We supply robot arms to builders of welding cells, who fit them behind their own fences and fixtures. We need a mid-priced six-axis arc welding arm with wire feeder and torch. Our control cabinet, with its servo amplifiers and 24 V supply, already exists.

1. Volume: 1,000 a year.
2. Payload: 4 kg at the wrist. Its centre lies up to 300 mm from the wrist's bend axis and 60 mm off the torch's turning axis.
3. Reach: 1,411 mm from the base's turning axis to the wrist's bend axis, with the full payload.
4. Feeder and other gear on the elbow: 10 kg in all. The overhead cables may pull the feeder backward with 200 N.
5. Travel each way: 150° at the base, 135° forearm roll, 120° wrist bend, 180° torch turn.
6. Speed: at least 180°/s on the three main axes, 360°/s on roll and bend, 500°/s at the torch.
7. Repeatability: ±0.1 mm at the contact tip.
8. Welding: 1.2 mm wire, 350 A at 55% duty. The torch cable must not swing out and catch on fixtures.
9. A torch collision must stop the robot. With the power off, the arm must hold its pose and remember its position.
10. Floor mounting: four M16 bolts on a 300 mm square. The base must stay within 600 x 450 mm, sockets included and plugs left out.
11. Torch mount: six M4 on a 94 mm circle, with one 4 mm pin on the same circle.
12. Mass: at most 180 kg with feeder and torch, lifted from one hook.
13. Supply: 200 V motors, 2,650 W together at most. All motor and signal lines plug in at the base.
14. Surroundings: indoors, with spatter, grinding dust and fumes, two shifts a day.
15. Service: a fitter must be able to reset any axis's zero in the cell without measuring gear.

The designer's answer:

## What the stretched arm asks of six joints

I number the axes J1 (base) to J6 (torch). The links are 160 mm out to J2, 580 mm to J3, then 200 mm up and 640 mm along to J5. Stretched, that makes 160 + 580 + √(200² + 640²) = 1,410.5 mm.

I estimate the lower arm at 16 kg, the elbow at 24, the forearm at 9 and the wrist at 5. With all loads on and the arm level, J2 holds (16×0.29 + 34×0.65 + 9×1.05 + 5×1.39 + 4×1.55) × 9.81 = 480 N m.

| Axis | Need | Drive, rated / peak | Motor, gearing |
|---|---|---|---|
| J1 | swing about 62 kg m² | 228 / 680 N m | 750 W, 120:1 |
| J2 | 480 N m | 534 / 1,029 | 1,000 W, 140:1 |
| J3 | 140 N m | 229 / 612 | 500 W, 120:1 |
| J4 | 21 N m | 24.7 / 80 | 150 W, 83:1 |
| J5 | 19 N m | 22 / 43 | 150 W, 86:1 |
| J6 | 2.4 N m | 12.8 / 38 | 100 W, 50:1 |

J4 and J5 carry 4 kg at 0.3 m and the wrist's 5 kg at 0.14 m. On J4 the off-centre forearm, wrist and payload add about 9 N m at right angles to that. J1 gives 680 / 62 = 11 rad/s², so it reaches 210°/s in a third of a second.

Through 125:1 J2's motor would give 4.77 × 125 × 0.8 = 477 N m, with nothing to spare. The same size of reducer is therefore geared 140:1, which gives 4.77 × 140 × 0.8 = 534 N m and still reaches 210°/s. The reducer itself is rated 412 N m, but that is for 6,000 h at 15 turns a minute. If J2 carries 480 N m all day at a mean of 15°/s, or 2.5 turns a minute, it lasts 6,000 × 15 / 2.5 × (412 / 480)^(10/3) = 21,600 h, or five years of two shifts.

## Where the torch cable goes

| Choice | Taken | Rejected, and why |
|---|---|---|
| Torch cable | through J4 and a hollow J6 | Over the outside: at 92 mm from the roll axis, 270° of roll draws 430 mm of slack, which swings into fixtures |
| Forearm | one beam on the right | A fork: it needs a second bearing bored in line, and shuts in the cable |
| J1 motor | on the turret, geared to a hollow reducer | On the axis: it blocks the harness. Beside the drum: it widens the base |
| J6 motor | beside the torch axis, spur pair | On the axis: it fills the 50 mm cable bore |

The feeder sits behind the elbow, in line with J4. A fixed acetal guide of 24 mm bore carries the cable through J4's 50 mm tube, and the wrist's wires pass outside it. The cable leaves over a bush with a trumpet mouth, runs bare beside the beam and enters the torch mount.

## Gearing round a hole, and gearing without one

J2 and J3 need no bore, so two-stage cycloidal reducers lie in line with their motors. J1 has a hollow cycloidal reducer with an 88:24 spur pair. J4 and J5 have hollow strain wave units driven by belts. The reducers' own bearings carry the links. At full stretch the links and loads beyond J2 tilt J1's with about 590 N m, to be confirmed with its maker.

J6 has a 10:1 planetary gearbox and an 85:17 pair on 51 mm centres. Each gear's teeth are thinned by 0.02 mm. The contact tip lies 124 mm off the axis, so this play moves it 0.02 / 42.5 × 124 = 0.06 mm each way. Two dowels through housing, nose and bearing retainer fix the centres.

## A lower arm that stands to one side

The lower arm passes outside the joints, so that both motors stay on the left. The 52 kg beyond it hang about 150 mm off its middle, which twists it with 52 × 9.81 × 0.15 = 77 N m. An open channel would be soft in twist. A 7 mm cast wall therefore closes it, with three windows to reach the harness. The sheet cover is not counted on for this load.

## Pieces and how they are made

At 1,000 a year, sand casting with cores suits the large hollow links. It asks for 1.5° of draft and 2 to 3 mm of stock on most machined faces.

| Pieces | Material | Process |
|---|---|---|
| Base, turret | cast iron | sand cast, milled |
| Lower arm, elbow, forearm, wrist, hood, forearm cover | aluminium A356 | sand cast, milled |
| Most flat covers | steel DC01, 2 mm | laser cut |
| Wrist and mouth covers | aluminium 5052, 2 mm | laser cut |
| Connector panel, motor plates | steel S235, 4 mm | laser cut, tapped |
| J1 and J6 gears | 42CrMo4 | turned, hobbed, nitrided |
| Tool flange, bearing retainer | steel C45 | turned, drilled |
| Wrist nose, conduit clamps | aluminium 6061 | milled |
| Cable guide and liners | acetal | turned |
| Torch insulator, neck collar | phenolic laminate | turned |
| Torch neck; spigot, tip holder | copper; brass | bent; turned |

Iron stays below J2, which need not lift it. The links beyond J2 are aluminium because J2 has little torque to spare. Nitriding after hobbing avoids a quench that would distort the teeth.

Motors, reducers, bearings, seals, belts, feeder, shock sensor and sockets are bought.

## Lines that turn with the arm

The harness lies in a loose spiral under the base's deck and rises through J1 in a 38 mm acetal liner. Cloth conduits loop past J2 and J3, with a clamp at each end. The J6 wires pass J5 through a 13 mm bore.

Welding current enters at the feeder and stays out of this harness. At 55% duty, 350 A heats like 260 A. The cable's 3 × 16 = 48 mm² carries that at 5.4 A/mm².

The cables' 200 N pull acts 169 mm above the upper screws of the feeder's bracket. With the feeder's weight that is 35 N m, or about 95 MPa in the 6 mm steel between the holes.

## Building it, and finding zero again

1. The turret, with the J1 reducer, goes on the base. The J1 motor and the J2 reducer follow.
2. The lower arm goes on, then the J2 motor, then the elbow built up with J3 and J4.
3. Forearm, J5, wrist and J6 follow.
4. The cable guide and feeder go on. The harness is laid into open clamps, which close before the covers do.
5. Torch cable, shock sensor and neck come last.

Each axis has a reamed hole in both of its links. A ground pin passes both only at zero: 3 mm on J6, 5 mm elsewhere. Grease plugs, belt tension and the battery need at most covers off, not links. A new J4 belt means first taking off the feeder and drawing out the guide and lines that pass through it. An M12 eyebolt on the elbow lifts the arm.

## Check against the brief

| Need | Verdict |
|---|---|
| 1 Volume | processes suit it; price not costed |
| 2 Payload at the wrist | met: J4 24.7 against 21 N m; J5 22 against 19; J6 12.8 against 2.4 |
| 3 Reach with full payload | reach met: 1,410.5 rounds to 1,411 mm; full payload there open: J2's motor gives 534 against 480 N m, but its reducer's life isn't shown |
| 4 Elbow gear, pull | pull met: 95 MPa, where S235 yields at 235; the 10 kg is in J2's 480 N m, so it waits on need 3 |
| 5 Travel | met for each axis alone: ±170°, ±155°, ±135°, ±205° against 150°, 135°, 120°, 180°; J4 and J6 together wait on the torch cable |
| 6 Speed | met: 210, 420 and 600°/s against 180, 360 and 500 |
| 7 Repeatability | not shown: J6's spur pair can use 0.06 mm each way, and J1's 0.06 / 66 / 32.6 × 1,920 = 0.05 mm, together over 0.1; the pairs need less play, then a test |
| 8 Welding | cable led along the roll axis, but bare beside the beam; snagging and torch heating to be tested |
| 9 Collision, power off | sensor, six spring brakes and battery fitted; stopping and holding to be tested |
| 10 Base | met: about 507 x 379 mm against 600 x 450, four bolts on 300 |
| 11 Torch mount | met: six M4 and a 4 mm pin on 94 mm |
| 12 Mass | met by estimate, 160 of 180 kg; eyebolt rated 340 kg |
| 13 Supply | met: 200 V, six motors sum to 2,650 W, exactly the limit, sockets on the base |
| 14 Surroundings | covers and seals fitted; life to be tested |
| 15 Zero | met by the pins |

The weak spots are these:

- **J2 at full stretch.** 480 N m is over the reducer's 412 N m at 15 turns a minute, so its life hangs on how fast J2 turns there. The mean of 15°/s is my assumption, and the life is to be confirmed with the maker. Above a mean of 54°/s the reducer would not last 6,000 h. Such work needs a larger reducer, or a duty limit that the buyer has yet to be asked about.
- **Cable life.** With J4 and J6 both at their limits the torch cable twists 155 + 205 = 360°, where 290° is usual. The harness bends to an estimated 27 mm at J2, where 40 mm is usual. The torch cable must be one rated for 360°, or J4 and J6 need a joint limit, if the buyer agrees. The loop at J2 must be redrawn to bend at 40 mm or more. Both then need a life test.
- **Stops.** J4 to J6 have software limits only. These fail if a turn count is wrong, so hard stops must be added, or the cabinet must block automatic running until zero is pinned.
- **Battery.** The cell must be changed with the cabinet on, or the turn counts are lost.
- **Turret casting.** The thick ring round the hub may hold a shrinkage void. The first castings are to be sectioned or X-rayed.

design.py (build123d, millimetres) builds the pieces and their assembly, and ends with product, the parts list, where each made piece names the folder of its shop programs. Part 1 of 5:

FILE: design.py
"""Six-axis through-arm arc welding robot: 4 kg at the wrist, 1,411 mm reach."""

import functools
import math
from collections import namedtuple

from build123d import *


X, Y, Z = Vector(1, 0, 0), Vector(0, 1, 0), Vector(0, 0, 1)
UP = (Align.CENTER, Align.CENTER, Align.MIN)
PITCH = {3: 0.5, 4: 0.7, 5: 0.8, 6: 1, 8: 1.25, 10: 1.5, 12: 1.75, 16: 2}  # ISO 261, coarse
CLEAR = {3: 3.4, 4: 4.5, 5: 5.5, 6: 6.6, 8: 9, 10: 11, 16: 18}  # ISO 273 clearance holes
HEAD = {3: 5.5, 4: 7, 5: 8.5, 6: 10, 8: 13, 10: 16, 16: 24}  # ISO 4762 heads
SINK = {3: 6, 4: 8, 5: 9.5, 6: 11, 8: 14, 10: 17.5, 16: 31}  # counterbores and spot faces
HEXAGON = {3: 2.5, 4: 3, 5: 4, 6: 5, 8: 6, 10: 8, 16: 14}  # keys, across flats
KEY = {8: (3, 1.2), 16: (5, 2), 22: (6, 2.5)}  # DIN 6885, by shaft: width, height above the shaft
DRAFT, STOCK, LEAD_IN, SEAL_LEAD_IN = 1.5, 3, 0.5, 1  # degrees; machining stock; chamfers
EDGE_BREAK = 0.4  # taken off the square edges of faced seats and of the arm cover
FIT, WIDE_FIT, END_PLAY = 0.03, 0.08, 0.1  # play of a pilot, off the shaft, and of a flange that is shut in
CORD, RING_DEPTH, RING_W = 2, 1.55, 3  # O-rings in a face: squeezed 22%, their grooves filled to 68%
WASHER = {5: (10, 1), 6: (12, 1.6), 8: (16, 1.6)}  # captive washers, ISO 10673 type N: outside, thickness
# At an axis's zero one ground pin, parallel to the axis, passes a reamed hole in one link into a reamed hole in the other.
# All axes are at zero with the lower arm upright and forearm and wrist level ahead
ZERO_PIN, J6_ZERO_PIN, ZERO_DEPTH, ZERO_BOSS = 5, 3, 8, 7
ZERO_AT = {1: (153, 150), 2: (91, 200), 3: (78, 160), 4: (91, 30), 5: (47, -45), 6: (50.5, 135)}  # radius, angle

# A machined feature at each of its spots: it reaches depth into the piece and clear out of it, along out.
Cut = namedtuple("Cut", "kind spots out d depth clear pitch lead_in point", defaults=(0, None, 0, 0))
# A turned piece: (diameter, z) along its outside and along its bore, and the radii of those corners that are rounded.
Turned = namedtuple("Turned", "outside inside ease rounds", defaults=(LEAD_IN, {}))


def plane(origin, out):
    """The plane through origin that looks along out."""
    return Plane(origin, x_dir=Y if abs(out.X) > 0.999 else X, z_dir=out)


def spots(face, points):
    return [face.from_local_coords(tuple(p)) for p in points]


def polar(radius, angle, centre=(0, 0)):
    return centre[0] + radius * math.cos(math.radians(angle)), centre[1] + radius * math.sin(math.radians(angle))


def ring(circle, count, shift=0.0):
    """Points on a bolt circle; shift is the first one's share of a step."""
    return [polar(circle / 2, 360 * (k + shift) / count) for k in range(count)]


def grid(us, vs):
    return [(u, v) for u in us for v in vs]


def thread(face, points, m, depth=None, pitch=None):
    return Cut("thread", spots(face, points), face.z_dir, m, depth or 2 * m + 2, 0, pitch or PITCH[m])


def hole(face, points, d, depth):
    return Cut("hole", spots(face, points), face.z_dir, d, depth)


def drilling(face, d, depth):
    """A hole that ends in the point of a 118 degree drill."""
    return Cut("hole", [face.origin], face.z_dir, d, depth, point=0.3 * d)


def sink(face, points, d, clear):
    """A counterbore or spot face whose floor lies in face."""
    return Cut("sink", spots(face, points), face.z_dir, d, 0, clear)


def seat(face, d, depth, centre=(0, 0), lead_in=LEAD_IN):
    """A bored seat, H7, with a lead-in."""
    return Cut("seat", spots(face, [centre]), face.z_dir, d, depth, lead_in=lead_in)


def groove(face, bore, centre=(0, 0)):
    """The groove for an O-ring of that bore, in a face."""
    return Cut("groove", spots(face, [centre]), face.z_dir, bore + CORD, RING_DEPTH)


def rim(face, radius, angle):
    """The plane that touches a round of that radius about the face's normal."""
    out = face.from_local_coords(polar(1, angle)) - face.origin
    return Plane(face.origin + out * radius, x_dir=face.z_dir, z_dir=out)


def reamed(face, points, d, depth):
    return Cut("reamed", spots(face, points), face.z_dir, d, depth)


def zero_spot(axis, turn=0, centre=(0, 0)):
    radius, angle = ZERO_AT[axis]
    return polar(radius, angle + turn, centre)


def zero_lug(axis, turn=0, centre=(0, 0)):
    """The ear on a link's rim that holds its zero hole."""
    radius, angle = ZERO_AT[axis]
    return [(*polar(radius - 16, angle + turn, centre), 2 * ZERO_BOSS), (*zero_spot(axis, turn, centre), ZERO_BOSS - 1)]


def lean(height):
    """How far a drafted wall falls back over that height."""
    return abs(height) * math.tan(math.radians(DRAFT))


def filleted(corners):
    """The circles (u, v, r) that round a polygon's corners (u, v, r), anticlockwise; r is negative at a hollow corner."""
    circles = []
    for before, (u, v, r), after in zip(corners[-1:] + corners[:-1], corners, corners[1:] + corners[:1]):
        a, b = (Vector(p[0] - u, p[1] - v).normalized() for p in (before, after))
        turn = b.cross(a).Z
        centre = Vector(u, v) + (a + b) * (r / abs(turn) if r else 0)
        circles.append((centre.X, centre.Y, math.copysign(r, turn)))
    return circles


def oblong(u0, u1, v0, v1, r):
    return filleted([(u0, v0, r), (u1, v0, r), (u1, v1, r), (u0, v1, r)])


def grown(circles, by):
    return [(u, v, r + by) for u, v, r in circles]


def belt_centres(length, teeth_a, teeth_b):
    """Distance between two pulleys in a belt of that pitch length."""
    free, step = length - BELT_PITCH * (teeth_a + teeth_b) / 2, BELT_PITCH * (teeth_a - teeth_b) / math.pi
    return (free + math.sqrt(free**2 - 2 * step**2)) / 4


# ---- Skeleton: each link's frame has x along the link and y across the robot
SHOULDER_OUT, SHOULDER_UP, ARM_L, ELBOW_UP, FORE_L, WRIST_L = 160, 430, 580, 200, 640, 220
LEAN, RISE, BEND = 37, 34, 96  # lower arm back from upright, forearm above level, wrist down from straight
J2_FORWARD, J2_BACK, J3_DOWN, J3_BACK = 155, 90, 78, 165  # the lower arm's travel from upright, the forearm's from square to it
OVERRUN = 1.5  # degrees from the end of the travel to the buffer
WORLD = Pos(0, 0, 0)
SHOULDER = Pos(SHOULDER_OUT, 0, SHOULDER_UP)
ARM = SHOULDER * Rot(0, -90 - LEAN, 0)
ELBOW = ARM * Pos(ARM_L, 0, 0) * Rot(0, 90 + LEAN - RISE, 0)
FORE = ELBOW * Pos(0, 0, ELBOW_UP)
WRIST = FORE * Pos(FORE_L, 0, 0) * Rot(0, BEND, 0)

# ---- Bought drives
# Servo motors: flange face on z = 0, shaft up, sockets toward +x.
Servo = namedtuple("Servo", "square flange pilot pilot_h circle screw shaft reach stator brake encoder cap sockets", defaults=(None,))  # sockets: the radii of sealed round ones
J1_SERVO = Servo(80, 8, 70, 3, 90, 5, 16, 35, 70, 28, 20, 72, (8, 5.5))
J2_SERVO = Servo(130, 12, 110, 5, 145, 8, 22, 45, 84, 34, 36, 100, (13, 9))
J3_SERVO = Servo(110, 12, 95, 5, 130, 8, 22, 45, 78, 32, 24, 100, (13, 9))
WRIST_SERVO = Servo(40, 5, 30, 2.5, 46, 4, 8, 20, 50, 22, 16, 38)
J5_SERVO = WRIST_SERVO._replace(stator=62)
J4_SERVO = J5_SERVO._replace(sockets=(8, 5.5))
SOCKET_H, END_SCREW = 7, 5  # a motor's sockets above its side; the thread in the end of a large shaft
# Cycloidal reducers: the carrier's face on z = 0, the crank gears at the top.
Cycloid = namedtuple("Cycloid", "pilot core bore body flange flange_from flange_to top length sun planet pins hub_circle hub_screw case_circle case_count case_screw")
J1_GEAR = Cycloid(176, 160, 66, 182, 222, 30, 54, 62, 68, 64, 46, 44, 125, 10, 208, 8, 8)
J2_GEAR = Cycloid(118, 112, 36, 130, 159, 32, 49, 55, 61, 18, 45, 56, 88, 10, 147, 16, 6)
J3_GEAR = Cycloid(100, 93, 36, 110, 133, 32, 49, 55, 61, 18, 36, 60, 72, 8, 123, 16, 5)
HUB_SCREWS, CARRIER_RIM, CRANKS, CRANK_D, CRANK_FOOT, PLANET_W = 9, 9, 3, 14, 21, 9
# Hollow strain wave units: the output face on z = 0, the input end at the top.
Wave = namedtuple("Wave", "output out_circle out_screw body flange flange_from flange_to circle screw top length input in_circle bore")
J4_GEAR = Wave(100, 82, 5, 113, 138, 29, 37, 127, 4, 64, 72, 72, 64, 56)
J5_GEAR = Wave(54, 42, 4, 62, 80, 16, 22, 72, 3, 28, 34, 32, 25.5, 19)
GEARBOX_L, GEARBOX_PILOT, GEARBOX_CIRCLE, GEARBOX_SHAFT, GEARBOX_REACH = 42, 26, 34, 8, 22
BELT_PITCH, BELT_W, PITCH_LINE, GROOVE_W, GROOVE_DEPTH, PULLEY_W = 5, 9, 0.57, 3.2, 2.2, 10.5  # HTD 5M
PULLEY_START = 7  # the teeth of a motor's pulley, above its flange
PULLEY_LIP = 0.9  # the least wall of a ring pulley's centring lip
BELT_MIDDLE = PULLEY_START + PULLEY_W / 2
J4_TEETH, J4_MOTOR_TEETH, J4_BELT, J4_WAVE_RATIO = 50, 30, 460, 50
J5_TEETH, J5_MOTOR_TEETH, J5_BELT, J5_WAVE_RATIO = 28, 26, 815, 80
J1_MODULE, J1_WHEEL, J1_PINION = 1.5, 88, 24
J6_MODULE, J6_WHEEL, J6_PINION = 1, 85, 17
J1_BACKLASH, J6_BACKLASH = 0.04, 0.02  # off each gear's tooth, in modules; J6's leaves 0.06 each way at the contact tip
J1_CENTRES, J6_CENTRES = J1_MODULE * (J1_WHEEL + J1_PINION) / 2, J6_MODULE * (J6_WHEEL + J6_PINION) / 2
J4_CENTRES, J5_CENTRES = belt_centres(J4_BELT, J4_TEETH, J4_MOTOR_TEETH), belt_centres(J5_BELT, J5_TEETH, J5_MOTOR_TEETH)

# ---- Covers, clamps and stops that several links share
SHEET, PLATE, LOCK_WASHER = 2, 4, 0.9
# A conduit clamp: the saddle is screwed to the casting, and two screws draw the pad down on it. Between them they squeeze the
# conduit's cloth onto a rubber insert, and the insert by 18% onto the bundle. The cover is screwed to the pad afterwards
CONDUIT, BUNDLE, INSERT_D, CLAMP_BORE = 27, 15, 26, 25
SADDLE_W, SADDLE_T, SADDLE_PAD, SADDLE_H, SADDLE_BOSS = 68, 15, 23.5, 20.5, 8
SADDLE_SCREWS, CLAMP_SCREWS = grid([0], (-27, 27)), grid([0], (-18, 18))
GASKET_W, GASKET_T, GASKET_GAP = 48, 8, 5.5  # sponge between clamp and wall shuts the conduit's notch in a box
INSERT_L = SADDLE_T + 2 * GASKET_GAP
LEAD_COVER_D, LEAD_WINDOW, LEAD_SCREWS, GLAND_D, GLAND_BORE = 72, 42, ring(58, 4, 0.5), 16, 8.8
MOTOR_PLATE, MOTOR_PLATE_SCREWS, MOTOR_WAY = oblong(-45, 45, -22, 22, 18), [(-36, 0), (36, 0)], 60
BUFFER_D, BUFFER_H, J1_BUFFER_H, PLUG_THREAD, WRIST_PLUG_THREAD = 30, 30, 22, 10, 8
BUFFER_SCREW, BUFFER_PITCH, BUFFER_STUD, BUFFER_SHOULDER, BUFFER_SHOULDER_H = 16, 1.5, 24, 24, 2.5  # the stud shears at 104 kN
EARTH_SEAT = 12  # the bare spot under a bonding screw
BLIND_HOLE = ZERO_PIN  # takes a push-in plug
Clip = namedtuple("Clip", "d wall width screw")  # nylon P-clips
TRUNK_CLIP, WRIST_CLIP, LEAD_CLIP = Clip(18, 1.4, 12, 5), Clip(8, 1.2, 10, 4), Clip(5, 1.2, 10, 4)


def clip_reach(clip):
    """From a P-clip's bundle to its screw."""
    return clip.d / 2 + 8


def buffer_thread(face):
    return thread(face, [(0, 0)], BUFFER_SCREW, BUFFER_STUD + 3, BUFFER_PITCH)


def buffer_cuts(name, face, clear):
    return {f"{name} buffer spot face": sink(face, [(0, 0)], BUFFER_D + 8, clear), f"{name} buffer thread": buffer_thread(face)}


def earth_cuts(name, face, depth=None):
    return {f"{name} spot face": sink(face, [(0, 0)], EARTH_SEAT + 4, 3), f"{name} thread": thread(face, [(0, 0)], 4, depth)}


def wall_saddle(y, start, end, along, way):
    """A clamp behind the wall that runs from one corner of a box to the next; the harness leaves by it (way 1) or enters (-1)."""
    run = (Vector(end[0], 0, end[1]) - Vector(start[0], 0, start[1])).normalized()
    out = Y.cross(run)
    return Plane(Vector(start[0], y, start[1]) + run * along - out * (BOX_WALL + INSERT_L / 2), x_dir=out * way, z_dir=Y)


def saddle_seat(saddle):
    return Plane(saddle.offset(SADDLE_PAD + SADDLE_H).origin, x_dir=saddle.x_dir, z_dir=-Y)


def saddle_cuts(name, saddle):
    face = saddle_seat(saddle)
    return {f"{name} saddle spot faces": sink(face, SADDLE_SCREWS, 2 * SADDLE_BOSS + 4, 4), f"{name} saddle threads": thread(face, SADDLE_SCREWS, 5, 10)}


# ---- Base
DRUM_R, DRUM_H, BASE_WALL = 175, 138, 9
LIP_R, LIP_WALL, LIP_TOP = 162, 7, 149  # it rises 8 inside the turret's skirt, and keeps dust and spatter out
FLOOR_BOLTS, FOOT_T, FOOT_R, RIB_H = grid((-120, 180), (-150, 150)), 20, 27, 62
FLOOR_PINS, FLOOR_PIN = grid([146], (-122, 122)), 10  # two ISO 8734 dowels in the floor plate put the robot back in its place
TAIL_X, TAIL_HALF, TAIL_H = -256, 98, 134
WELL, WELL_FLOOR, WELL_TOP = oblong(-250, -182, -90, 90, 14), 128, 168  # the battery well
DECK_UNDER, DECK_TOP, DECK_RIM = 46, 62, 67
TUBE_D, TUBE_BORE, TUBE_FLANGE, TUBE_FLANGE_T = 50, 44, 78, 4
PANEL_FACE, LID_FACE = plane((TAIL_X, 0, 0), -X).rotated((180, 0, 0)), plane((0, 0, WELL_TOP), Z)
PANEL, PANEL_SCREWS = oblong(-92, 92, 6, 124, 8), grid((-84, 84), (16, 65, 114))
POWER_AT, SIGNAL_AT, GAS_AT, GAS_D = (18, 40), (18, 94), (-52, 40), 14  # on the panel
EARTH_AT, EARTH_BOLT_AT = (-52, 90), (-84, 40)  # the harness's earth inside, the cell's outside
INLET, INLET_SCREWS = oblong(-32, 32, -17, 17, 2), grid((-41.5, 41.5), (-16, 16))  # heavy-duty housing, size 10B
LID_SCREWS, J1_BUFFER = grid((-240, -192), (-80, 80)), plane((-195, 0, WELL_TOP), Z)
J1_BUFFER_BOSS = filleted([(-208, -26, 8), (-184, -50, 0), (-184, 50, 0), (-208, 26, 8)])  # leads the stop's blow into the wall
BOTTOM_FACE, BOTTOM_D, BOTTOM_SCREWS = plane((0, 0, 8), -Z), 314, ring(298, 3)  # the harness's slack loop lies on this cover
BOARD_AT, BOARD_L, BOARD_W, BOARD_T, BOARD_HOLES, STANDOFF = (-226, -14), 112, 34, 1.6, grid((-52, 52), (-13, 13)), 6
BOARD = oblong(-BOARD_L / 2, BOARD_L / 2, -BOARD_W / 2, BOARD_W / 2, 2)
CELL_AT = (-44, 6)  # the cell holder's plus pin, and its two pegs
CELL_PEGS = [(CELL_AT[0] + u, CELL_AT[1] + v) for u, v in ((2.75, 6), (49.25, -6))]
BOARD_FACE = Plane((*BOARD_AT, WELL_FLOOR), x_dir=Y, z_dir=Z)
BASE_CLIP = Plane((*polar(122, 222), DECK_UNDER + 2), x_dir=(*polar(-1, 222), 0), z_dir=-Z)
J1_SEAT, J1_HEADS = plane((0, 0, DECK_TOP), Z), plane((0, 0, DECK_UNDER + 2), -Z)
# Old grease leaves J1 through the carrier, a port in the deck and a drilling to a plug in the drum's side
J1_PORT_R, J1_PORT_ANGLE, J1_PORT, J1_DRAIN_D, J1_DRAIN_R, J1_DRAIN_Z = 46, 65, 8, 9, DRUM_R - 4, 53
J1_DRAIN = rim(Plane.XY.offset(J1_DRAIN_Z), J1_DRAIN_R, J1_PORT_ANGLE)
TAIL_SIDE = plane((-220, lean(84 + STOCK) - TAIL_HALF - 3, 84), -Y)
BASE_CUTS = {
    "floor bolt holes": hole(plane((0, 0, 0), -Z), FLOOR_BOLTS, CLEAR[16], FOOT_T + 3),
    "floor pin holes": reamed(plane((0, 0, 0), -Z), FLOOR_PINS, FLOOR_PIN, 12),
    "floor bolt spot faces": sink(plane((0, 0, FOOT_T), Z), FLOOR_BOLTS, SINK[16], 6),
    "J1 reducer seat": seat(plane((0, 0, DECK_RIM), Z), J1_GEAR.pilot, DECK_RIM - DECK_TOP),
    "cable tube seat": seat(J1_SEAT, TUBE_FLANGE, TUBE_FLANGE_T),
    "cable tube groove": groove(J1_SEAT.offset(-TUBE_FLANGE_T), 68),
    "J1 carrier groove": groove(J1_SEAT, 104),
    "J1 drain port": sink(Plane.XY.offset(J1_DRAIN_Z - 2), [polar(J1_PORT_R, J1_PORT_ANGLE)], J1_PORT, DECK_TOP - J1_DRAIN_Z + 2),
    "J1 drain mouth": drilling(J1_DRAIN.offset(6), PLUG_THREAD + 2, 6),
    "J1 drain thread": thread(J1_DRAIN, [(0, 0)], PLUG_THREAD, 12, 1),
    "J1 drain way": drilling(J1_DRAIN, J1_DRAIN_D, J1_DRAIN_R - J1_PORT_R - 2),
    "spare thread": thread(TAIL_SIDE, [(0, 0)], 4, 5),
    "J1 hub screw spot faces": sink(J1_HEADS, ring(J1_GEAR.hub_circle, HUB_SCREWS), SINK[10], 3),
    "J1 hub screw holes": hole(J1_HEADS, ring(J1_GEAR.hub_circle, HUB_SCREWS), CLEAR[10], 20),
    "drain and tooling holes": hole(plane((0, 0, DECK_TOP), Z), ring(290, 4, 0.5), CLEAR[6], 20),
    "clip spot face": sink(BASE_CLIP, [(8, 0)], 40, 3),
    "clip thread": thread(BASE_CLIP, [(clip_reach(TRUNK_CLIP), 0)], TRUNK_CLIP.screw, 14),
    "panel threads": thread(PANEL_FACE, PANEL_SCREWS, 5),
    "lid threads": thread(LID_FACE, LID_SCREWS, 5),
    "J1 buffer thread": buffer_thread(J1_BUFFER),
    "earth bolt thread": thread(PANEL_FACE, [EARTH_BOLT_AT], 6, 10),
    "bottom cover spot faces": sink(BOTTOM_FACE, BOTTOM_SCREWS, 28, 9),
    "bottom cover threads": thread(BOTTOM_FACE, BOTTOM_SCREWS, 5),
    "J1 zero hole": reamed(Plane.XY.offset(LIP_TOP), [zero_spot(1)], ZERO_PIN, ZERO_DEPTH),
    "standoff spot faces": sink(BOARD_FACE, BOARD_HOLES, 7, 3),
    "standoff threads": thread(BOARD_FACE, BOARD_HOLES, 3, 10),
}

# ---- Shoulder and elbow: both joints stack up alike across the robot
ARM_FACE_Y, ARM_FLANGE_Y, BARREL_Y, CARRIER_Y, MOTOR_Y, DISH_Y = -43, -55, -24, 6, 34, -72
DRAIN_Y, BARREL_ZERO_Y, HUB_ZERO_Y, ZERO_LUG_T = 15, -40, -46, 14
RELIEF_GAP, RELIEF_H = 2.5, 4  # horn and neck are milled back to the barrel's face, round the reducer's turning flange


def barrel_cuts(name, centre, radius, gear, servo, rings, drain_angle, counterbore):
    """The seats of a reducer's carrier and of its motor, back to back in one wall, and the grease room's drain between two hub screws."""
    x, z = centre
    motor, heads = plane((x, MOTOR_Y, z), Y), plane((x, CARRIER_Y + 11, z), Y)
    u, v = polar(1, drain_angle)
    drain = Plane((x + radius * u, DRAIN_Y, z + radius * v), z_dir=(u, 0, v))
    return {
        f"{name} carrier seat": seat(plane((x, 0, z), -Y), gear.pilot, CARRIER_Y),
        f"{name} flange relief": sink(plane((x, BARREL_Y, z), -Y), [(0, 0)], gear.flange + 2 * RELIEF_GAP, RELIEF_H),
        f"{name} motor seat": seat(motor, servo.pilot, servo.pilot_h + 1),
        f"{name} hub screw counterbores": sink(heads, ring(gear.hub_circle, HUB_SCREWS), counterbore, 12),
        f"{name} hub screw holes": hole(heads, ring(gear.hub_circle, HUB_SCREWS), CLEAR[gear.hub_screw], 15),
        f"{name} motor threads": thread(motor, ring(servo.circle, 4, 0.5), servo.screw, 16),
        f"{name} carrier groove": groove(plane((x, CARRIER_Y, z), -Y), rings[0]),
        f"{name} motor groove": groove(motor, rings[1]),
        f"{name} drain thread": thread(drain, [(0, 0)], PLUG_THREAD, 12, 1),
        f"{name} drain way": hole(drain, [(0, 0)], 6, radius - 20),
    }


def hub_cuts(name, x, gear, plug):
    """The lower arm's seat on a reducer's case."""
    heads, dish = plane((x, ARM_FLANGE_Y, 0), -Y), plane((x, DISH_Y, 0), -Y)
    screws = ring(gear.case_circle, gear.case_count, 0.5)
    return {
        f"{name} case seat": seat(plane((x, ARM_FACE_Y, 0), Y), gear.body, gear.top - gear.flange_to + 1),
        f"{name} case screw holes": hole(plane((x, ARM_FACE_Y, 0), Y), screws, CLEAR[gear.case_screw], ARM_FACE_Y - ARM_FLANGE_Y + 1),
        f"{name} case screw counterbores": sink(heads, screws, WASHER[gear.case_screw][0] + 0.5, 50),
        f"{name} grease plug thread": thread(dish, [plug], PLUG_THREAD, 14, 1),
    }


# ---- Turret
SKIRT_UNDER, SKIRT_TOP, TURRET_DECK, J2_BARREL_R = 141, 164, 172, 92
CASE_SEAT, GEAR_ROOF = DECK_TOP + J1_GEAR.flange_to, 154
SUN_BEARING, J1_SEAL = (60, 78, 10), (TUBE_D, 80, 7)  # bore, outside, width
SUN_PLAY = 0.3  # end play of the centre gear between its two bearings
SUN_SEAT = SUN_BEARING[2] - 1 + SUN_PLAY
J1_SHOULDER, SEAL_SEAT = 72, 7  # the bore of the shoulder between bearing and seal; the depth of a seal's seat
# The horn that carries J2: z, back, front, right and left side at the back, right and left side at the front, corner radius
HORN = [
    (156, 47, 148, -86, 90, -48, 52, 22),
    (184, 47, 171, -79, 83, -42, 54, 20),
    (220, 49, 204, -62, 66, -36, 52, 16),
    (290, 55, 230, -40, 52, -31, 46, 14),
    (360, 66, 250, -25, 33, -25, 33, 12),
    (430, 72, 248, -20, 29, -20, 29, 10),
]
HORN_ROOM = [(184, 55, 160, -70, 74, -34, 46, 12), (220, 57, 195, -54, 58, -28, 44, 10), (290, 63, 222, -32, 44, -23, 38, 8), (338, 71, 236, -21, 31, -19, 29, 8)]
J1_LUG = filleted([(160, 177, 3), (252, 178, 8), (252, 206, 12), (160, 222, 3)])
J2_LUG = filleted([(84, 160, 4), (150, 160, 4), (163, 215, 30), (163, 274, 14), (116, 310, 8), (84, 310, 8)])
J2_BACK_BUFFER, J2_POST = plane((78, -72, 319), Z), oblong(58, 98, 250, 323, 4)  # the lower arm lies down on it backward
TURRET_BOX_TOP = [(128, 208, 14), (140, 256, 12), (72, 300, 14), (-92, 297, 12)]
TURRET_BOX, TURRET_BOX_COVER = (filleted([(-92, z, 12), (x, z, 14), *TURRET_BOX_TOP]) for x, z in ((48, 160), (63, 169)))
TURRET_BOX_Y, TURRET_BOX_BACK, BOX_WALL = -141, -84, 6
TURRET_BOX_FACE, TURRET_BOX_LEDGE = plane((0, TURRET_BOX_Y, 0), -Y), 167
TURRET_BOX_SCREWS = [(-52, 288), (-82, 287), (-82, 262), (-82, 177), (58, 176), (118, 214), (30, 289)]
HORN_DUCT = oblong(66, 112, 204, 244, 14)  # a closed way for J2's leads from the box to the horn
SPARE_PORT = (-58, 240)
TURRET_SADDLE = wall_saddle(TURRET_BOX_Y, *TURRET_BOX_TOP[1:3], 47, 1)
TURRET_CLIP = Plane((0, -72, 214), x_dir=-X, z_dir=Z)
HORN_WINDOW = plane((132, 66, 256), Y)
DECK_FACE, CASE_FACE = plane((0, 0, TURRET_DECK), Z), plane((0, 0, CASE_SEAT), -Z)
DECK_PAD = filleted([(44, -58, 32), (44, 76, 8), (-116, 76, 20), (-164, 26, 20), (-164, -26, 20), (-140, -58, 10)])
HOOD, HOOD_H, HOOD_WALL, HOOD_ROOF, HOOD_LUG_T = filleted([(42, -82, 22), (42, 49, 24), (-140, 49, 26), (-140, -82, 36)]), 126, 4, 6, 5
HOOD_SCREWS = [(-150, 0), (-92, 58), (4, 58)]
J1_MOTOR = Plane((-J1_CENTRES, 0, TURRET_DECK), x_dir=X, z_dir=-Z)
J2_MOTOR = Plane((SHOULDER_OUT, MOTOR_Y, SHOULDER_UP), x_dir=-X, z_dir=-Y)
TURRET_CUTS = {
    "J1 case seat": seat(CASE_FACE, J1_GEAR.body, J1_GEAR.top - J1_GEAR.flange_to + 1),
    "centre bearing seat": seat(plane((0, 0, GEAR_ROOF), -Z), SUN_BEARING[1], SUN_SEAT),
    "seal seat": seat(DECK_FACE, J1_SEAL[1], SEAL_SEAT, lead_in=SEAL_LEAD_IN),
    "shoulder bore": seat(plane((0, 0, GEAR_ROOF + SUN_SEAT), -Z), J1_SHOULDER, SEAL_SEAT + STOCK + 4),
    "J1 case threads": thread(CASE_FACE, ring(J1_GEAR.case_circle, J1_GEAR.case_count, 0.5), J1_GEAR.case_screw, 19),
    "J1 motor seat": seat(DECK_FACE, J1_SERVO.pilot, J1_SERVO.pilot_h + 1, (-J1_CENTRES, 0)),
    "J1 motor threads": thread(plane(J1_MOTOR.origin, Z), ring(J1_SERVO.circle, 4, 0.5), J1_SERVO.screw, 10),
    "J1 motor groove": groove(DECK_FACE, 74, (-J1_CENTRES, 0)),
    "J1 grease plug threads": thread(DECK_FACE, [(-40, 62), (16, -48)], PLUG_THREAD, 21, 1),
    "hood threads": thread(DECK_FACE, HOOD_SCREWS, 5, 10),
    "tooling holes": hole(DECK_FACE, [(-128, -92), (-80, 130), (80, 130)], CLEAR[6], 24),
    "clip thread": thread(TURRET_CLIP, [(clip_reach(TRUNK_CLIP), 0)], TRUNK_CLIP.screw),
    "box cover threads": thread(TURRET_BOX_FACE, TURRET_BOX_SCREWS, 5),
    "lead cover threads": thread(HORN_WINDOW, LEAD_SCREWS, 4),
    **buffer_cuts("J2 back", J2_BACK_BUFFER, 5),
    **saddle_cuts("J2", TURRET_SADDLE),
    "J1 zero hole": reamed(DECK_FACE.offset(-1), [zero_spot(1)], ZERO_PIN, 19),
    "J2 zero hole": reamed(plane((SHOULDER_OUT, BARREL_ZERO_Y, SHOULDER_UP), -Y), [zero_spot(2)], ZERO_PIN, ZERO_DEPTH),
    **barrel_cuts("J2", (SHOULDER_OUT, SHOULDER_UP), J2_BARREL_R, J2_GEAR, J2_SERVO, (103, 118), 180, SINK[J2_GEAR.hub_screw]),
}

# ---- Lower arm
ARM_COVER_Y, HUB_T, J2_FLANGE_R, J3_FLANGE_R = -190, 19, 84, 71
# x, outer side, inner side, half width, outer and inner corner radius
ARM_ROWS = [
    (2, -58, -48, 80, 3, 3),
    (24, -104, -48, 80, 6, 5),
    (48, -153, -48, 80, 7, 6),
    (72, -183, -51, 78, 8, 10),
    (110, -193, -70, 73, 9, 16),
    (160, -193, -97, 70, 9, 20),
    (220, -193, -110, 68, 9, 22),
    (320, -193, -112, 66, 9, 22),
    (430, -193, -105, 64, 9, 22),
    (470, -182, -84, 64, 8, 18),
    (510, -152, -54, 65, 7, 10),
    (546, -108, -48, 66, 6, 5),
    (578, -58, -48, 67, 3, 3),
]
# The cable channel: x, floor, half width
ARM_CHANNEL = [
    (-16, -53, 68),
    (20, -56, 68),
    (48, -66, 67),
    (72, -76, 64),
    (110, -94, 59),
    (160, -116, 56),
    (220, -125, 55),
    (430, -121, 51),
    (470, -103, 51),
    (510, -75, 54),
    (546, -59, 57),
    (596, -53, 58),
]
ARM_COVER_FACE = plane((0, ARM_COVER_Y, 0), -Y)
ARM_COVER = filleted([(100, -66, 8), (441, -58, 8), (441, 58, 8), (100, 66, 8)])
ARM_COVER_SCREWS = [(x, side * z) for x, z in ((112, 52), (321, 49), (431, 48)) for side in (-1, 1)]
ARM_SADDLES = [plane((x, ARM_COVER_Y, 0), Y) for x in (150, 377)]
# Under the cover a cast wall closes the channel to a box against twisting; a rib crosses it behind each of three windows
ARM_WALL, ARM_WALL_FROM, ARM_WALL_TO = 7, 92, 444
ARM_RIB_Y = ARM_COVER_Y + SADDLE_PAD + SADDLE_H + 2
ARM_EARTH = plane((264, ARM_RIB_Y + 2, 25), -Y)
ARM_WINDOWS = [face.origin.X for face in (*ARM_SADDLES, ARM_EARTH)]
J2_BUFFER, J3_BUFFER = plane((166, -84, -52), Y), plane((480, -76, -44), Y)
J3_BACK_BUFFER = plane((450, -90, 44), Y)
ARM_BUFFERS = (J2_BUFFER, J3_BUFFER, J3_BACK_BUFFER)
ARM_HEEL, ARM_HEEL_H = oblong(66, 102, -100, -57, 6), 79  # meets the turret's buffer
ARM_LUG_FACE, ARM_LUGS = plane((0, HUB_ZERO_Y, 0), -Y), [zero_lug(2, -90), zero_lug(3, -90, (ARM_L, 0))]
ARM_CUTS = {
    **hub_cuts("J2", 0, J2_GEAR, (-28, 10)),
    **hub_cuts("J3", ARM_L, J3_GEAR, (4, -8)),
    **buffer_cuts("J2", J2_BUFFER, 6),
    **buffer_cuts("J3", J3_BUFFER, 18),
    **buffer_cuts("J3 back", J3_BACK_BUFFER, 8),
    **earth_cuts("earth", ARM_EARTH),
    **saddle_cuts("J2", ARM_SADDLES[0]),
    **saddle_cuts("J3", ARM_SADDLES[1]),
    "J2 and J3 zero holes": reamed(ARM_LUG_FACE, [lug[1][:2] for lug in ARM_LUGS], ZERO_PIN, ZERO_LUG_T + 1)._replace(out=Y),
    "cover threads": thread(ARM_COVER_FACE, ARM_COVER_SCREWS, 5),
    "tooling holes": hole(plane((0, ARM_RIB_Y, 0), -Y), grid(ARM_WINDOWS[:2], (-11, 11)), CLEAR[6], 58),
}

# ---- Elbow housing
J3_BARREL_R, J4_BARREL_R, J4_BACK, J4_FRONT, ELBOW_WALL, J4_MOUTH = 78, 87, 42, 187, 7, 74
LOBE_ANGLE, LOBE_R, LOBE_BACK, LOBE_TAIL_R, LOBE_TAIL, LOBE_BORE = -50, 56, 120, 44, 82, 92  # round the J4 motor
J4_OUTPUT_X = J4_FRONT + J4_GEAR.flange_to
J4_MOTOR_X = J4_OUTPUT_X - J4_GEAR.length - PULLEY_W / 2 - BELT_MIDDLE  # brings both pulleys into one plane
LOBE_AT = polar(J4_CENTRES, LOBE_ANGLE)
# The neck from J3 up to J4: z, back, front, right and left side at the back, right and left side at the front, corner radius
NECK = [
    (-50, -40, 52, -20, 30, -20, 30, 10),
    (10, -68, 104, -21, 31, -21, 31, 16),
    (56, -50, 146, -22, 31, -28, 36, 18),
    (92, -14, 172, -38, 42, -46, 50, 26),
    (130, 26, 181, -60, 60, -62, 62, 30),
    (176, 52, 181, -74, 74, -74, 74, 26),
]
NECK_ROOM = [(24, 80, 108, -14, 24, -14, 24, 8), (56, 62, 136, -18, 26, -20, 28, 11), (92, 14, 163, -31, 35, -37, 42, 18), (130, 38, 170, -51, 51, -52, 52, 22), (160, 58, 168, -58, 58, -58, 58, 20)]
ELBOW_BOX_CORNERS = [(48, 142, 14), (150, 70, 12), (150, 287, 12), (52, 287, 12)]
ELBOW_BOX, ELBOW_BOX_Y, ELBOW_BOX_FLOOR = filleted(ELBOW_BOX_CORNERS), -138, -92
ELBOW_BOX_FACE = plane((0, ELBOW_BOX_Y, 0), -Y)
ELBOW_BOX_SCREWS = [(141, 278), (86, 278), (61, 278), (60, 226), (58, 152), (141, 88), (141, 186)]
ELBOW_SADDLE = wall_saddle(ELBOW_BOX_Y, *ELBOW_BOX_CORNERS[:2], 60, -1)
ELBOW_CLIP = Plane((104, ELBOW_BOX_FLOOR, 256), x_dir=Z, z_dir=-Y)
ELBOW_WINDOW = plane((86, 90, ELBOW_UP), Y)
ELBOW_PORT, PORT_BOSS, PORT_WALL = plane((40, -41, 88), -Y), 28, 14
J4_FACE = plane((J4_FRONT, 0, ELBOW_UP), X)
J4_MOTOR = Plane((J4_MOTOR_X, LOBE_AT[0], ELBOW_UP + LOBE_AT[1]), x_dir=(0, *polar(1, LOBE_ANGLE + 90)), z_dir=X)
J4_PLATE = Plane(J4_MOTOR.origin, x_dir=(0, *polar(1, LOBE_ANGLE)), z_dir=X)
BELT_COVER_FACE, BELT_COVER_SCREWS = J4_PLATE.offset(J4_FRONT - J4_MOTOR_X), [polar(51, a) for a in (0, 100, -100)]
BELT_COVER_PLUGS = [(-22, -10), (0, 19)]  # sight holes for the belt
FEEDER_PAD, FEEDER_PAD_SCREWS = Plane((-84, 4, 26), x_dir=Y, z_dir=-X), grid((-16, 16), (-5, 16))
# The back cover shuts the J4 belt in, and carries the tube that leads the torch cable through J4 and the forearm's root
BACK_FACE, BACK_COVER_D, BACK_SCREWS = plane((38, 0, ELBOW_UP), -X), 100, ring(87, 4, 0.5)
# The tube is of acetal. A grommet in its groove holds its back end, and lets it line up with the bush at its front
GUIDE_D, GUIDE_WALL, GUIDE_OUT, GUIDE_L, GUIDE_GROOVE, GUIDE_HOLE = 28, 2, 12, 320, 27, 32
GUIDE = Turned(*([(d, GUIDE_OUT - GUIDE_L), (d, GUIDE_OUT)] for d in (GUIDE_D, GUIDE_D - 2 * GUIDE_WALL)), 0.7)
GROMMET_R, GROMMET_HOLE, HOSE_BORE, LEAD_BORE, GROMMET_LIP = 27, 10, 6, 4, 2  # for the feeder's gas hose, its wires and the sensor's cable
GROMMETS = [(-GROMMET_R, 0), (GROMMET_R, 0), (0, GROMMET_R)]
# The robot is hoisted by a DIN 580 M12 eyebolt (340 kg), which is taken out afterwards. It lies over the centre of gravity
# with the lower arm 20 degrees back and the forearm level
LIFT_FACE, LIFT_THREAD, LIFT_BOSS = plane((100, 0, 291), Z), 12, 32
ELBOW_CUTS = {
    **barrel_cuts("J3", (0, 0), J3_BARREL_R, J3_GEAR, J3_SERVO, (84, 103), 260, WASHER[J3_GEAR.hub_screw][0] + 0.5),
    "J4 reducer seat": seat(J4_FACE, J4_GEAR.body, 16),
    "J4 reducer threads": thread(J4_FACE, ring(J4_GEAR.circle, 12), J4_GEAR.screw),
    "spare threads": thread(J4_FACE, [polar(84, angle) for angle in (255, 285)], 5, 8),
    "J4 motor plate seat": seat(J4_FACE, LOBE_BORE, J4_FRONT - J4_MOTOR_X, LOBE_AT),
    "J4 motor plate threads": thread(J4_PLATE, MOTOR_PLATE_SCREWS, 4),
    "belt cover threads": thread(BELT_COVER_FACE, BELT_COVER_SCREWS, 4),
    "box cover threads": thread(ELBOW_BOX_FACE, ELBOW_BOX_SCREWS, 5),
    "clip thread": thread(ELBOW_CLIP, [(clip_reach(WRIST_CLIP), 0)], 4),
    "lead cover threads": thread(ELBOW_WINDOW, LEAD_SCREWS, 4),
    "spare port spot face": sink(ELBOW_PORT, [(0, 0)], 21, 5),
    "spare port thread": thread(ELBOW_PORT, [(0, 0)], GAS_D, PORT_WALL + 3, 1),
    "feeder bracket threads": thread(FEEDER_PAD, FEEDER_PAD_SCREWS, 6),
    "back cover face": sink(BACK_FACE, [(0, 0)], BACK_COVER_D + 2, 12),
    "back cover threads": thread(BACK_FACE, BACK_SCREWS, 4, 14),
    "eyebolt spot face": sink(LIFT_FACE, [(0, 0)], LIFT_BOSS + 4, STOCK + 1),
    "eyebolt thread": thread(LIFT_FACE, [(0, 0)], LIFT_THREAD, 2 * LIFT_THREAD),
    **saddle_cuts("J3", ELBOW_SADDLE),
    "J3 zero hole": reamed(plane((0, BARREL_ZERO_Y, 0), -Y), [zero_spot(3)], ZERO_PIN, ZERO_DEPTH),
    "J4 zero hole": reamed(J4_FACE, [zero_spot(4)], ZERO_PIN, ZERO_DEPTH),
}

# ---- Forearm
ROOT_R, ROOT_BACK, ROOT_MOUTH = 82, J4_FRONT + SHEET + 2, 96
# The cup's rim and floor are faced with its seat: they pass the belt cover at 2, and the reducer's housing at 1.5
ROOT_RIM, CUP_CAST, CUP_FLOOR = plane((ROOT_BACK, 0, 0), -X), J4_OUTPUT_X - 5, J4_OUTPUT_X - 2.5
ROOT_WALL_X, FORE_COVER_Y, FORE_INNER_Y, SHELF_Y, TIP_R = J4_OUTPUT_X + 12, -123, -84, -107, 54
# x, inner side, bottom and top at the cover, bottom and top at the inner side, inner corner radius
FORE_ROWS = [
    (220, 85, -70, 68, -87, 87, 82),
    (252, 84, -79, 77, -86, 86, 81),
    (290, 38, -76, 79, -78, 80, 66),
    (330, -18, -66, 78, -66, 77, 44),
    (385, -64, -48, 74, -48, 73, 26),
    (440, -83, -39, 70, -39, 69, 18),
    (520, -86, -42, 63, -42, 62, 16),
    (590, -86, -49, 57, -48, 56, 12),
    (FORE_L, -86, -53, 53, -52, 52, 8),
]
FORE_ROOM = [(ROOT_WALL_X + 2, 76, -70, 70, -78, 78, 73), (252, 74, -72, 72, -78, 78, 73), (290, 28, -69, 73, -71, 74, 55), (330, -26, -59, 71, -59, 71, 34), (366, -61, -47, 68, -47, 67, 16), (392, -76, -38, 66, -38, 65, 10)]
FORE_COVER = [(256, -45, 28), (300, -12, 60), (452, -236, -200), (FORE_L, 0, TIP_R - 1), (310, 6, 70), (252, 48, 26)]
FORE_COVER_H, FORE_CAP_H, FORE_COVER_WALL = 9, 24, 4
FORE_CAP, FORE_CAP_PLUGS = [(FORE_L, 0, 40), (560, 12, 26)], grid([585], (-4, 20))
FORE_COVER_FACE = plane((0, FORE_COVER_Y, 0), -Y)
FORE_COVER_SCREWS = [(243, 63), (355, 66), (425, 61), (512, 54), (589, 48), (685, -7), (587, -39), (518, -29), (425, -28), (355, -45), (245, -62), (233, 0)]
J5_OUTPUT_Y, J5_BELT_ANGLE = -80, 174
J5_MOTOR_AT = polar(J5_CENTRES, J5_BELT_ANGLE, (FORE_L, 0))
J5_MOTOR = Plane((J5_MOTOR_AT[0], SHELF_Y, J5_MOTOR_AT[1]), x_dir=(math.cos(math.radians(J5_BELT_ANGLE)), 0, math.sin(math.radians(J5_BELT_ANGLE))), z_dir=-Y)
J5_FLANGE_SEAT, ROOT_HEADS = plane((FORE_L, J5_OUTPUT_Y - J5_GEAR.flange_from, 0), -Y), plane((ROOT_WALL_X, 0, 0), X)
FORE_CLIP = Plane((326, SHELF_Y, -26), x_dir=-Z, z_dir=-Y)
RELAY_AT = [(448, -101, 14), (448, -101, 30)]
RELAY_CLIP = Plane((494, SHELF_Y, 22), x_dir=-Z, z_dir=-Y)  # between the belt's spans
TIP_CLIP = Plane((590, FORE_COVER_Y, 8), x_dir=-Z, z_dir=-Y)
FORE_EARTHS = [plane((324, SHELF_Y - 1, -5), -Y), plane((542, SHELF_Y + 2, 2), -Y)]
J5_ZERO = zero_spot(5, 0, (FORE_L, 0))  # under the cover
# The root's screws are driven through a slanted mouth, whose cover keeps spatter off the J5 motor and belt
MOUTH_X, MOUTH_SLANT, MOUTH_R = 326, 43, 61
MOUTH_FACE = Plane((MOUTH_X, 0, 0), x_dir=(*polar(1, MOUTH_SLANT + 90), 0), z_dir=(*polar(1, MOUTH_SLANT), 0))
MOUTH_STRETCH = 1 / math.cos(math.radians(MOUTH_SLANT))
MOUTH_COVER = [(38, 0, 44), (19, 10, 50), (-19, 10, 50), (-38, 0, 44), (-19, -10, 50), (19, -10, 50)]
MOUTH_BACK_R, MOUTH_FRONT_R = 55, 52.5  # of the cover's screws; the front pair's threads slant outward in the collar
MOUTH_SCREWS = [(u * MOUTH_STRETCH, side * v) for u, v in (polar(MOUTH_BACK_R, 60), polar(MOUTH_FRONT_R, 140)) for side in (1, -1)]
# The bush on the mouth cover turns on the guide's end, shuts the gap round it, and lets the torch cable out over a trumpet
MOUTH_AXIS, MOUTH_BUSH_SCREWS = plane((MOUTH_X, 0, 0), X), grid([-6], (-18.5, 18.5))
MOUTH_BUSH = Turned([(46, -20), (46, 25), (42, 42)], [(GUIDE_D + 0.4, -20), (GUIDE_D + 0.4, 21.5), (24, 21.5), (24, 31), (35, 42)], rounds={(24, 31): 35, (35, 42): 4})
MOUTH_BUSH_FOOT = Plane(MOUTH_AXIS.location.inverse() * MOUTH_FACE.offset(SHEET).location)
MOUTH_BUSH_CUTS = {"threads": thread(MOUTH_BUSH_FOOT, MOUTH_BUSH_SCREWS, 3, 9)._replace(out=-MOUTH_BUSH_FOOT.z_dir)}
J4_TUBE = Turned([(68, END_PLAY - 3), (68, 0), (54, 0), (54, 94)], [(56, END_PLAY - 3), (50, 0), (50, 94)])
FORE_CUTS = {
    "J4 housing relief": seat(plane((CUP_CAST, 0, 0), -X), J4_GEAR.body + 9, CUP_FLOOR - CUP_CAST),
    "J4 output seat": seat(plane((CUP_FLOOR, 0, 0), -X), J4_GEAR.output, J4_OUTPUT_X - CUP_FLOOR),
    "J4 tube seat": seat(plane((J4_OUTPUT_X, 0, 0), -X), J4_TUBE.outside[0][0] + 0.1, 3),
    "J4 output screw holes": hole(plane((J4_OUTPUT_X, 0, 0), -X), ring(J4_GEAR.out_circle, 8), CLEAR[5], 14),
    "J4 output screw face": sink(ROOT_HEADS, [(0, 0)], 94, 4),
    "J5 flange recess": seat(plane((FORE_L, FORE_COVER_Y, 0), -Y), J5_GEAR.flange + 1, J5_FLANGE_SEAT.origin.Y - FORE_COVER_Y),
    "J5 reducer seat": seat(J5_FLANGE_SEAT, J5_GEAR.body, 14),
    "J5 reducer threads": thread(J5_FLANGE_SEAT, ring(J5_GEAR.circle, 12), J5_GEAR.screw, 7.5),
    "J5 motor plate threads": thread(J5_MOTOR, MOTOR_PLATE_SCREWS, 4, 12),
    "root clip thread": thread(FORE_CLIP, [(clip_reach(WRIST_CLIP), 0)], 4, 12),
    "relay clip thread": thread(RELAY_CLIP, [(clip_reach(LEAD_CLIP), 0)], 4),
    "tip clip thread": thread(TIP_CLIP, [(clip_reach(LEAD_CLIP), 0)], 4),
    "cover threads": thread(FORE_COVER_FACE, FORE_COVER_SCREWS, 4),
    **earth_cuts("root earth", FORE_EARTHS[0], 12),
    **earth_cuts("tip earth", FORE_EARTHS[1]),
    "mouth cover threads": thread(MOUTH_FACE, MOUTH_SCREWS, 4, 8),
    "spare thread": thread(plane((231, -63, -79.0), -Z), [(0, 0)], 5, 8),
    "J4 zero hole": reamed(plane(ROOT_RIM.origin, X), [zero_spot(4)], ZERO_PIN, ZERO_LUG_T + 1)._replace(out=-X),
    "J5 zero pin way": hole(FORE_COVER_FACE, [J5_ZERO], CLEAR[6], 18),
    "J5 zero hole": reamed(FORE_COVER_FACE.offset(-18), [J5_ZERO], ZERO_PIN, 22),
}
SHAFT_RELIEF, SHAFT_GAP = 16, 2.5  # the cover is spot-faced from its rim over the end of the J5 motor's shaft
FORE_COVER_CUTS = {
    "shaft relief": sink(plane((0, 0, FORE_COVER_Y - SHELF_Y + J5_SERVO.reach + SHAFT_GAP), -Z), [(J5_MOTOR_AT[0], -J5_MOTOR_AT[1])], SHAFT_RELIEF, SHAFT_GAP),
    "screw counterbores": sink(plane((0, 0, 4), Z), FORE_COVER_SCREWS, SINK[4], FORE_COVER_H),
    "screw holes": hole(plane((0, 0, 4), Z), FORE_COVER_SCREWS, CLEAR[4], 5),
    "sight holes": hole(plane((0, 0, FORE_CAP_H), Z), FORE_CAP_PLUGS, BLIND_HOLE, FORE_COVER_WALL + 1),
}

# ---- Wrist
LIMB, LIMB_OUTER_Y, LIMB_FLOOR_Y, LIMB_COVER_Y = [(0, 0, 54), (162, -37, 16), (162, 37, 16)], -82, -75, -28
LIMB_ROOM = [(0, 0, 48), (149, -38, 9), (149, 38, 9)]
GEAR_CASE = [(0, 0, 60), (-66, 37, 17), (-66, -37, 17)]
GEAR_ROOM = [(0, 0, 47), (-J6_CENTRES - 3, 0, 21)]
CASE_BACK, CASE_FLOOR, CASE_FRONT, NOSE_FRONT, RETAINER_T = 160, 169, 183, 200, 10
J6_BEARING, J6_SEAL, FLANGE_SEAL = (70, 100, 13), (56, 70, 8), (80, 95, 8)  # bore, outside, width

NOSE_RING, NOSE_CORD, NOSE_RING_W, NOSE_RING_DEPTH = grown(GEAR_ROOM, 3), 1.5, 2, 1.15  # the O-ring round the gear room, squeezed 23%
LIMB_COVER_FACE, CASE_FRONT_FACE = plane((0, LIMB_COVER_Y, 0), Y), plane((CASE_FRONT, 0, 0), X)
GEAR_CASE_SIDE = plane(((CASE_FLOOR + CASE_FRONT) / 2 - 1, GEAR_CASE[1][0] - GEAR_CASE[1][2], 0), -Y)  # its two plugs fill and vent the gear room
LIMB_COVER_SCREWS = [(-48, 0), *grid((0, 130), (-47, 47))]
NOSE_SCREWS = [(-70, 38), (-70, -38)]
NOSE_PINS = grid([0], (-54.5, 54.5))  # through housing, nose and retainer; reamed with the seats, they fix the gears' centres
WRIST_PLUG_SPOTS = grid([0], (-20, 20))
RETAINER_SCREWS, NOSE_THROUGH = ring(110, 8, 0.5), ring(110, 8, 0.5)[:3] + ring(110, 8, 0.5)[5:]
J6_GEARBOX = Plane((CASE_BACK, -J6_CENTRES, 0), x_dir=Z, z_dir=X)
WRIST_HEADS = plane((0, LIMB_FLOOR_Y - 1, 0), Y)
LIMB_CLIP = Plane((30, LIMB_FLOOR_Y, 26), x_dir=Z, z_dir=Y)
WRIST_EARTH = plane((100, LIMB_FLOOR_Y + 1, 32), Y)
J5_WAY = 24  # round the mouth of the J5 cable tube
WRIST_CUTS = {
    "J5 output seat": seat(plane((0, LIMB_OUTER_Y, 0), -Y), J5_GEAR.output, J5_OUTPUT_Y - LIMB_OUTER_Y),
    "J5 tube seat": seat(plane((0, J5_OUTPUT_Y, 0), -Y), 30.1, 2),
    "J5 cable way": hole(plane((0, J5_OUTPUT_Y, 0), -Y), [(0, 0)], J5_WAY, 10),
    "J5 output screw holes": hole(plane((0, J5_OUTPUT_Y, 0), -Y), ring(J5_GEAR.out_circle, 8), CLEAR[4], 10),
    "J5 output screw counterbores": sink(WRIST_HEADS, ring(J5_GEAR.out_circle, 8), SINK[4], 4),
    "clip thread": thread(LIMB_CLIP, [(clip_reach(LEAD_CLIP), 0)], 4, 9),
    "cover threads": thread(LIMB_COVER_FACE, LIMB_COVER_SCREWS, 4),
    "seal seat": seat(plane((CASE_FLOOR, 0, 0), X), J6_SEAL[1], SEAL_SEAT, lead_in=SEAL_LEAD_IN),
    "shoulder bore": seat(plane((CASE_FLOOR - SEAL_SEAT, 0, 0), X), J6_SEAL[0] + 5, CASE_FLOOR - SEAL_SEAT - CASE_BACK + STOCK),
    "gearbox seat": seat(J6_GEARBOX.offset(CASE_FLOOR - CASE_BACK), GEARBOX_PILOT, CASE_FLOOR - CASE_BACK + STOCK),
    "gearbox face": sink(plane(J6_GEARBOX.origin, -X), [(0, 0)], 42, 4),
    "gearbox screw counterbores": sink(J6_GEARBOX.offset(5), ring(GEARBOX_CIRCLE, 4, 0.5), SINK[3], 5),
    "gearbox screw holes": hole(J6_GEARBOX.offset(5), ring(GEARBOX_CIRCLE, 4, 0.5), CLEAR[3], 8),
    "nose threads": thread(CASE_FRONT_FACE, NOSE_SCREWS, 5, 10),
    "retainer threads": thread(CASE_FRONT_FACE, NOSE_THROUGH, 3, 11),
    "nose pin holes": reamed(CASE_FRONT_FACE, NOSE_PINS, 3, 5.5),
    "grease plug threads": thread(GEAR_CASE_SIDE, WRIST_PLUG_SPOTS, WRIST_PLUG_THREAD, 24, 1),
    **earth_cuts("earth", WRIST_EARTH),
    "J5 zero hole": reamed(plane((0, LIMB_OUTER_Y, 0), -Y), [zero_spot(5)], ZERO_PIN, ZERO_DEPTH),
}
NIP = 0.3  # the bearing stands proud of its seat, so that the retainer presses its split ring shut
NOSE_T = NOSE_FRONT - CASE_FRONT - NIP
NOSE_FACE = plane((0, 0, NOSE_T), Z)
NOSE_CUTS = {
    "bearing seat": seat(NOSE_FACE, J6_BEARING[1], J6_BEARING[2] - NIP),
    "shoulder bore": seat(NOSE_FACE.offset(NIP - J6_BEARING[2]), 92, NOSE_T + NIP - J6_BEARING[2] + 0.5),
    "retainer screw holes": hole(NOSE_FACE, NOSE_THROUGH, CLEAR[3], NOSE_T + 0.5),
    "retainer threads": thread(NOSE_FACE, RETAINER_SCREWS[3:5], 3),
    "screw counterbores": sink(NOSE_FACE.offset(-5), NOSE_SCREWS, SINK[5], 5),
    "screw holes": hole(NOSE_FACE.offset(-5), NOSE_SCREWS, CLEAR[5], NOSE_T - 4.5),
    "pin holes": reamed(NOSE_FACE, NOSE_PINS, 3, NOSE_T + 0.5),
    "spare threads": thread(Plane((GEAR_CASE_SIDE.origin.Y, 0, 10), x_dir=Z, z_dir=-X), WRIST_PLUG_SPOTS, 5, 8),
}

# ---- Turned pieces of the drives
J1_TUBE = Turned([(TUBE_FLANGE - WIDE_FIT, END_PLAY - TUBE_FLANGE_T), (TUBE_FLANGE - WIDE_FIT, 0), (TUBE_D, 0), (TUBE_D, 109), (TUBE_D - 3.6, 113)], [(50, END_PLAY - TUBE_FLANGE_T), (TUBE_BORE, 0), (TUBE_BORE, 113)])
J1_LINER = Turned([(TUBE_BORE + 0.1, -10), (TUBE_BORE + 0.1, 113), (TUBE_D, 113), (TUBE_D, 118)], [(42, -10), (39, -7), (38, -3), (38, 110), (40, 115), (45, 118)])  # the harness slides in it
SUN_FLANGE_Z, SUN_CIRCLE, J1_WHEEL_W = 78, 74, 13
J1_WHEEL_BLANK = Turned([(J1_MODULE * (J1_WHEEL + 2), 0), (J1_MODULE * (J1_WHEEL + 2), 12), (66, 12), (66, J1_WHEEL_W)], [(SUN_BEARING[0], 0), (SUN_BEARING[0], J1_WHEEL_W)], 0.3)
J1_WHEEL_CUTS = {"screw counterbores": sink(plane((0, 0, 6), Z), ring(SUN_CIRCLE + 4, 6), SINK[5], 7), "screw holes": hole(plane((0, 0, 6), Z), ring(SUN_CIRCLE + 4, 6), CLEAR[5], 7)}
J1_PINION_BLANK = Turned([(26, 6), (26, 19), (J1_MODULE * (J1_PINION + 2), 19), (J1_MODULE * (J1_PINION + 2), 35.5)], [(J1_SERVO.shaft, 6), (J1_SERVO.shaft, 35.5)], 0.3)
J5_TUBE = Turned(  # of acetal, with a rounded mouth at each end
    [(J5_WAY - 0.4, -6), (J5_WAY - 0.4, END_PLAY - 2), (30, END_PLAY - 2), (30, 0), (18, 0), (18, 46)], [(13, -6), (13, 46)], 0.2, {(13, -6): 4.5, (13, 46): 2}
)
J6_PINION_BLANK = Turned([(14, 3), (14, 11), (J6_MODULE * (J6_PINION + 2), 11), (J6_MODULE * (J6_PINION + 2), GEARBOX_REACH)], [(GEARBOX_SHAFT, 3), (GEARBOX_SHAFT, GEARBOX_REACH)], 0.3)
J6_PIN_D, J6_PIN_Z = 3, 7
J6_BEARING_X = NOSE_FRONT - J6_BEARING[2]
J6_SEAT = plane((J6_BEARING_X, 0, 0), X)  # the wheel and the tool flange clamp the inner ring from here
J6_BORE, J6_CLAMP_SCREWS = 50, ring(61, 8)
J6_WHEEL_BLANK = Turned(
    [(J6_SEAL[0] - 3.7, -27), (J6_SEAL[0], -23), (J6_SEAL[0], -15), (J6_MODULE * (J6_WHEEL + 2), -15), (J6_MODULE * (J6_WHEEL + 2), -5), (78, -5), (78, 0), (J6_BEARING[0], 0), (J6_BEARING[0], 4)],
    [(J6_BORE, -27), (J6_BORE, 4)],
    0.3,
)
J6_WHEEL_CUTS = {"clamp threads": thread(plane((0, 0, 4), Z), J6_CLAMP_SCREWS, 4)}
FLANGE_T = WRIST_L - J6_BEARING_X
TOOL_FLANGE = Turned([(J6_BEARING[0], 4.5), (J6_BEARING[0], J6_BEARING[2]), (FLANGE_SEAL[0] - 2, J6_BEARING[2]), (FLANGE_SEAL[0], J6_BEARING[2] + 2), (FLANGE_SEAL[0], 24), (108, 24), (108, FLANGE_T)], [(J6_BORE, 4.5), (J6_BORE, FLANGE_T)])
TOOL_CIRCLE, TOOL_PIN = 94, [polar(47, 30)]  # the tool face: six M4 and a 4 mm pin
TOOL_FLANGE_CUTS = {
    "clamp screw counterbores": sink(plane((0, 0, 22), Z), J6_CLAMP_SCREWS, SINK[4], FLANGE_T - 22),
    "clamp screw holes": hole(plane((0, 0, 22), Z), J6_CLAMP_SCREWS, CLEAR[4], 19),
    "tool threads": thread(plane((0, 0, FLANGE_T), Z), ring(TOOL_CIRCLE, 6), 4, 14),
    "pin hole": Cut("reamed", spots(plane((0, 0, FLANGE_T), Z), TOOL_PIN), Z, 4, 6),
    "J6 zero hole": reamed(plane((0, 0, FLANGE_T), Z), [zero_spot(6)], J6_ZERO_PIN, 10),
}
RETAINER = Turned([(119, 0), (119, RETAINER_T)], [(91, 0), (91, RETAINER_T - FLANGE_SEAL[2]), (FLANGE_SEAL[1], RETAINER_T - FLANGE_SEAL[2]), (FLANGE_SEAL[1], RETAINER_T)], 0.4)
RETAINER_CUTS = {
    "screw counterbores": sink(plane((0, 0, 4), Z), RETAINER_SCREWS, SINK[3], RETAINER_T - 4),
    "screw holes": hole(plane((0, 0, 4), Z), RETAINER_SCREWS, CLEAR[3], 5),
    "pin holes": reamed(plane((0, 0, RETAINER_T), Z), NOSE_PINS, 3, RETAINER_T + 0.5),
    "J6 zero hole": reamed(plane((0, 0, RETAINER_T), Z), [zero_spot(6)], J6_ZERO_PIN, 6),
}


def pulley_d(teeth):
    return teeth * BELT_PITCH / math.pi - 2 * PITCH_LINE


def pulley_blank(gear, teeth):
    """A ring that centres on a strain wave unit's input end."""
    lip = max(pulley_d(teeth) - 2 * GROOVE_DEPTH - 1, gear.input + 2 * PULLEY_LIP)
    return Turned([(lip, -2), (lip, 0), (pulley_d(teeth), 0), (pulley_d(teeth), PULLEY_W)], [(gear.input, -2), (gear.input, 0), (gear.bore, 0), (gear.bore, 6), (gear.in_circle + 7, 6), (gear.in_circle + 7, PULLEY_W)], 0.2)


def pulley_cuts(gear):
    return {"screw holes": hole(plane((0, 0, 6), Z), ring(gear.in_circle, 6), CLEAR[3], 7)}


# ---- Welding gear
TOOL_FACE = plane((WRIST_L, 0, 0), X)
INSULATOR_T, SENSOR_CIRCLE, SENSOR_L, SENSOR_NOSE, SENSOR_SOCKET = 12, 76, 85, 36, 20
SENSOR_PILOT, SENSOR_PIN = 44, [polar(SENSOR_CIRCLE / 2, 90)]  # they centre and clock the shock sensor
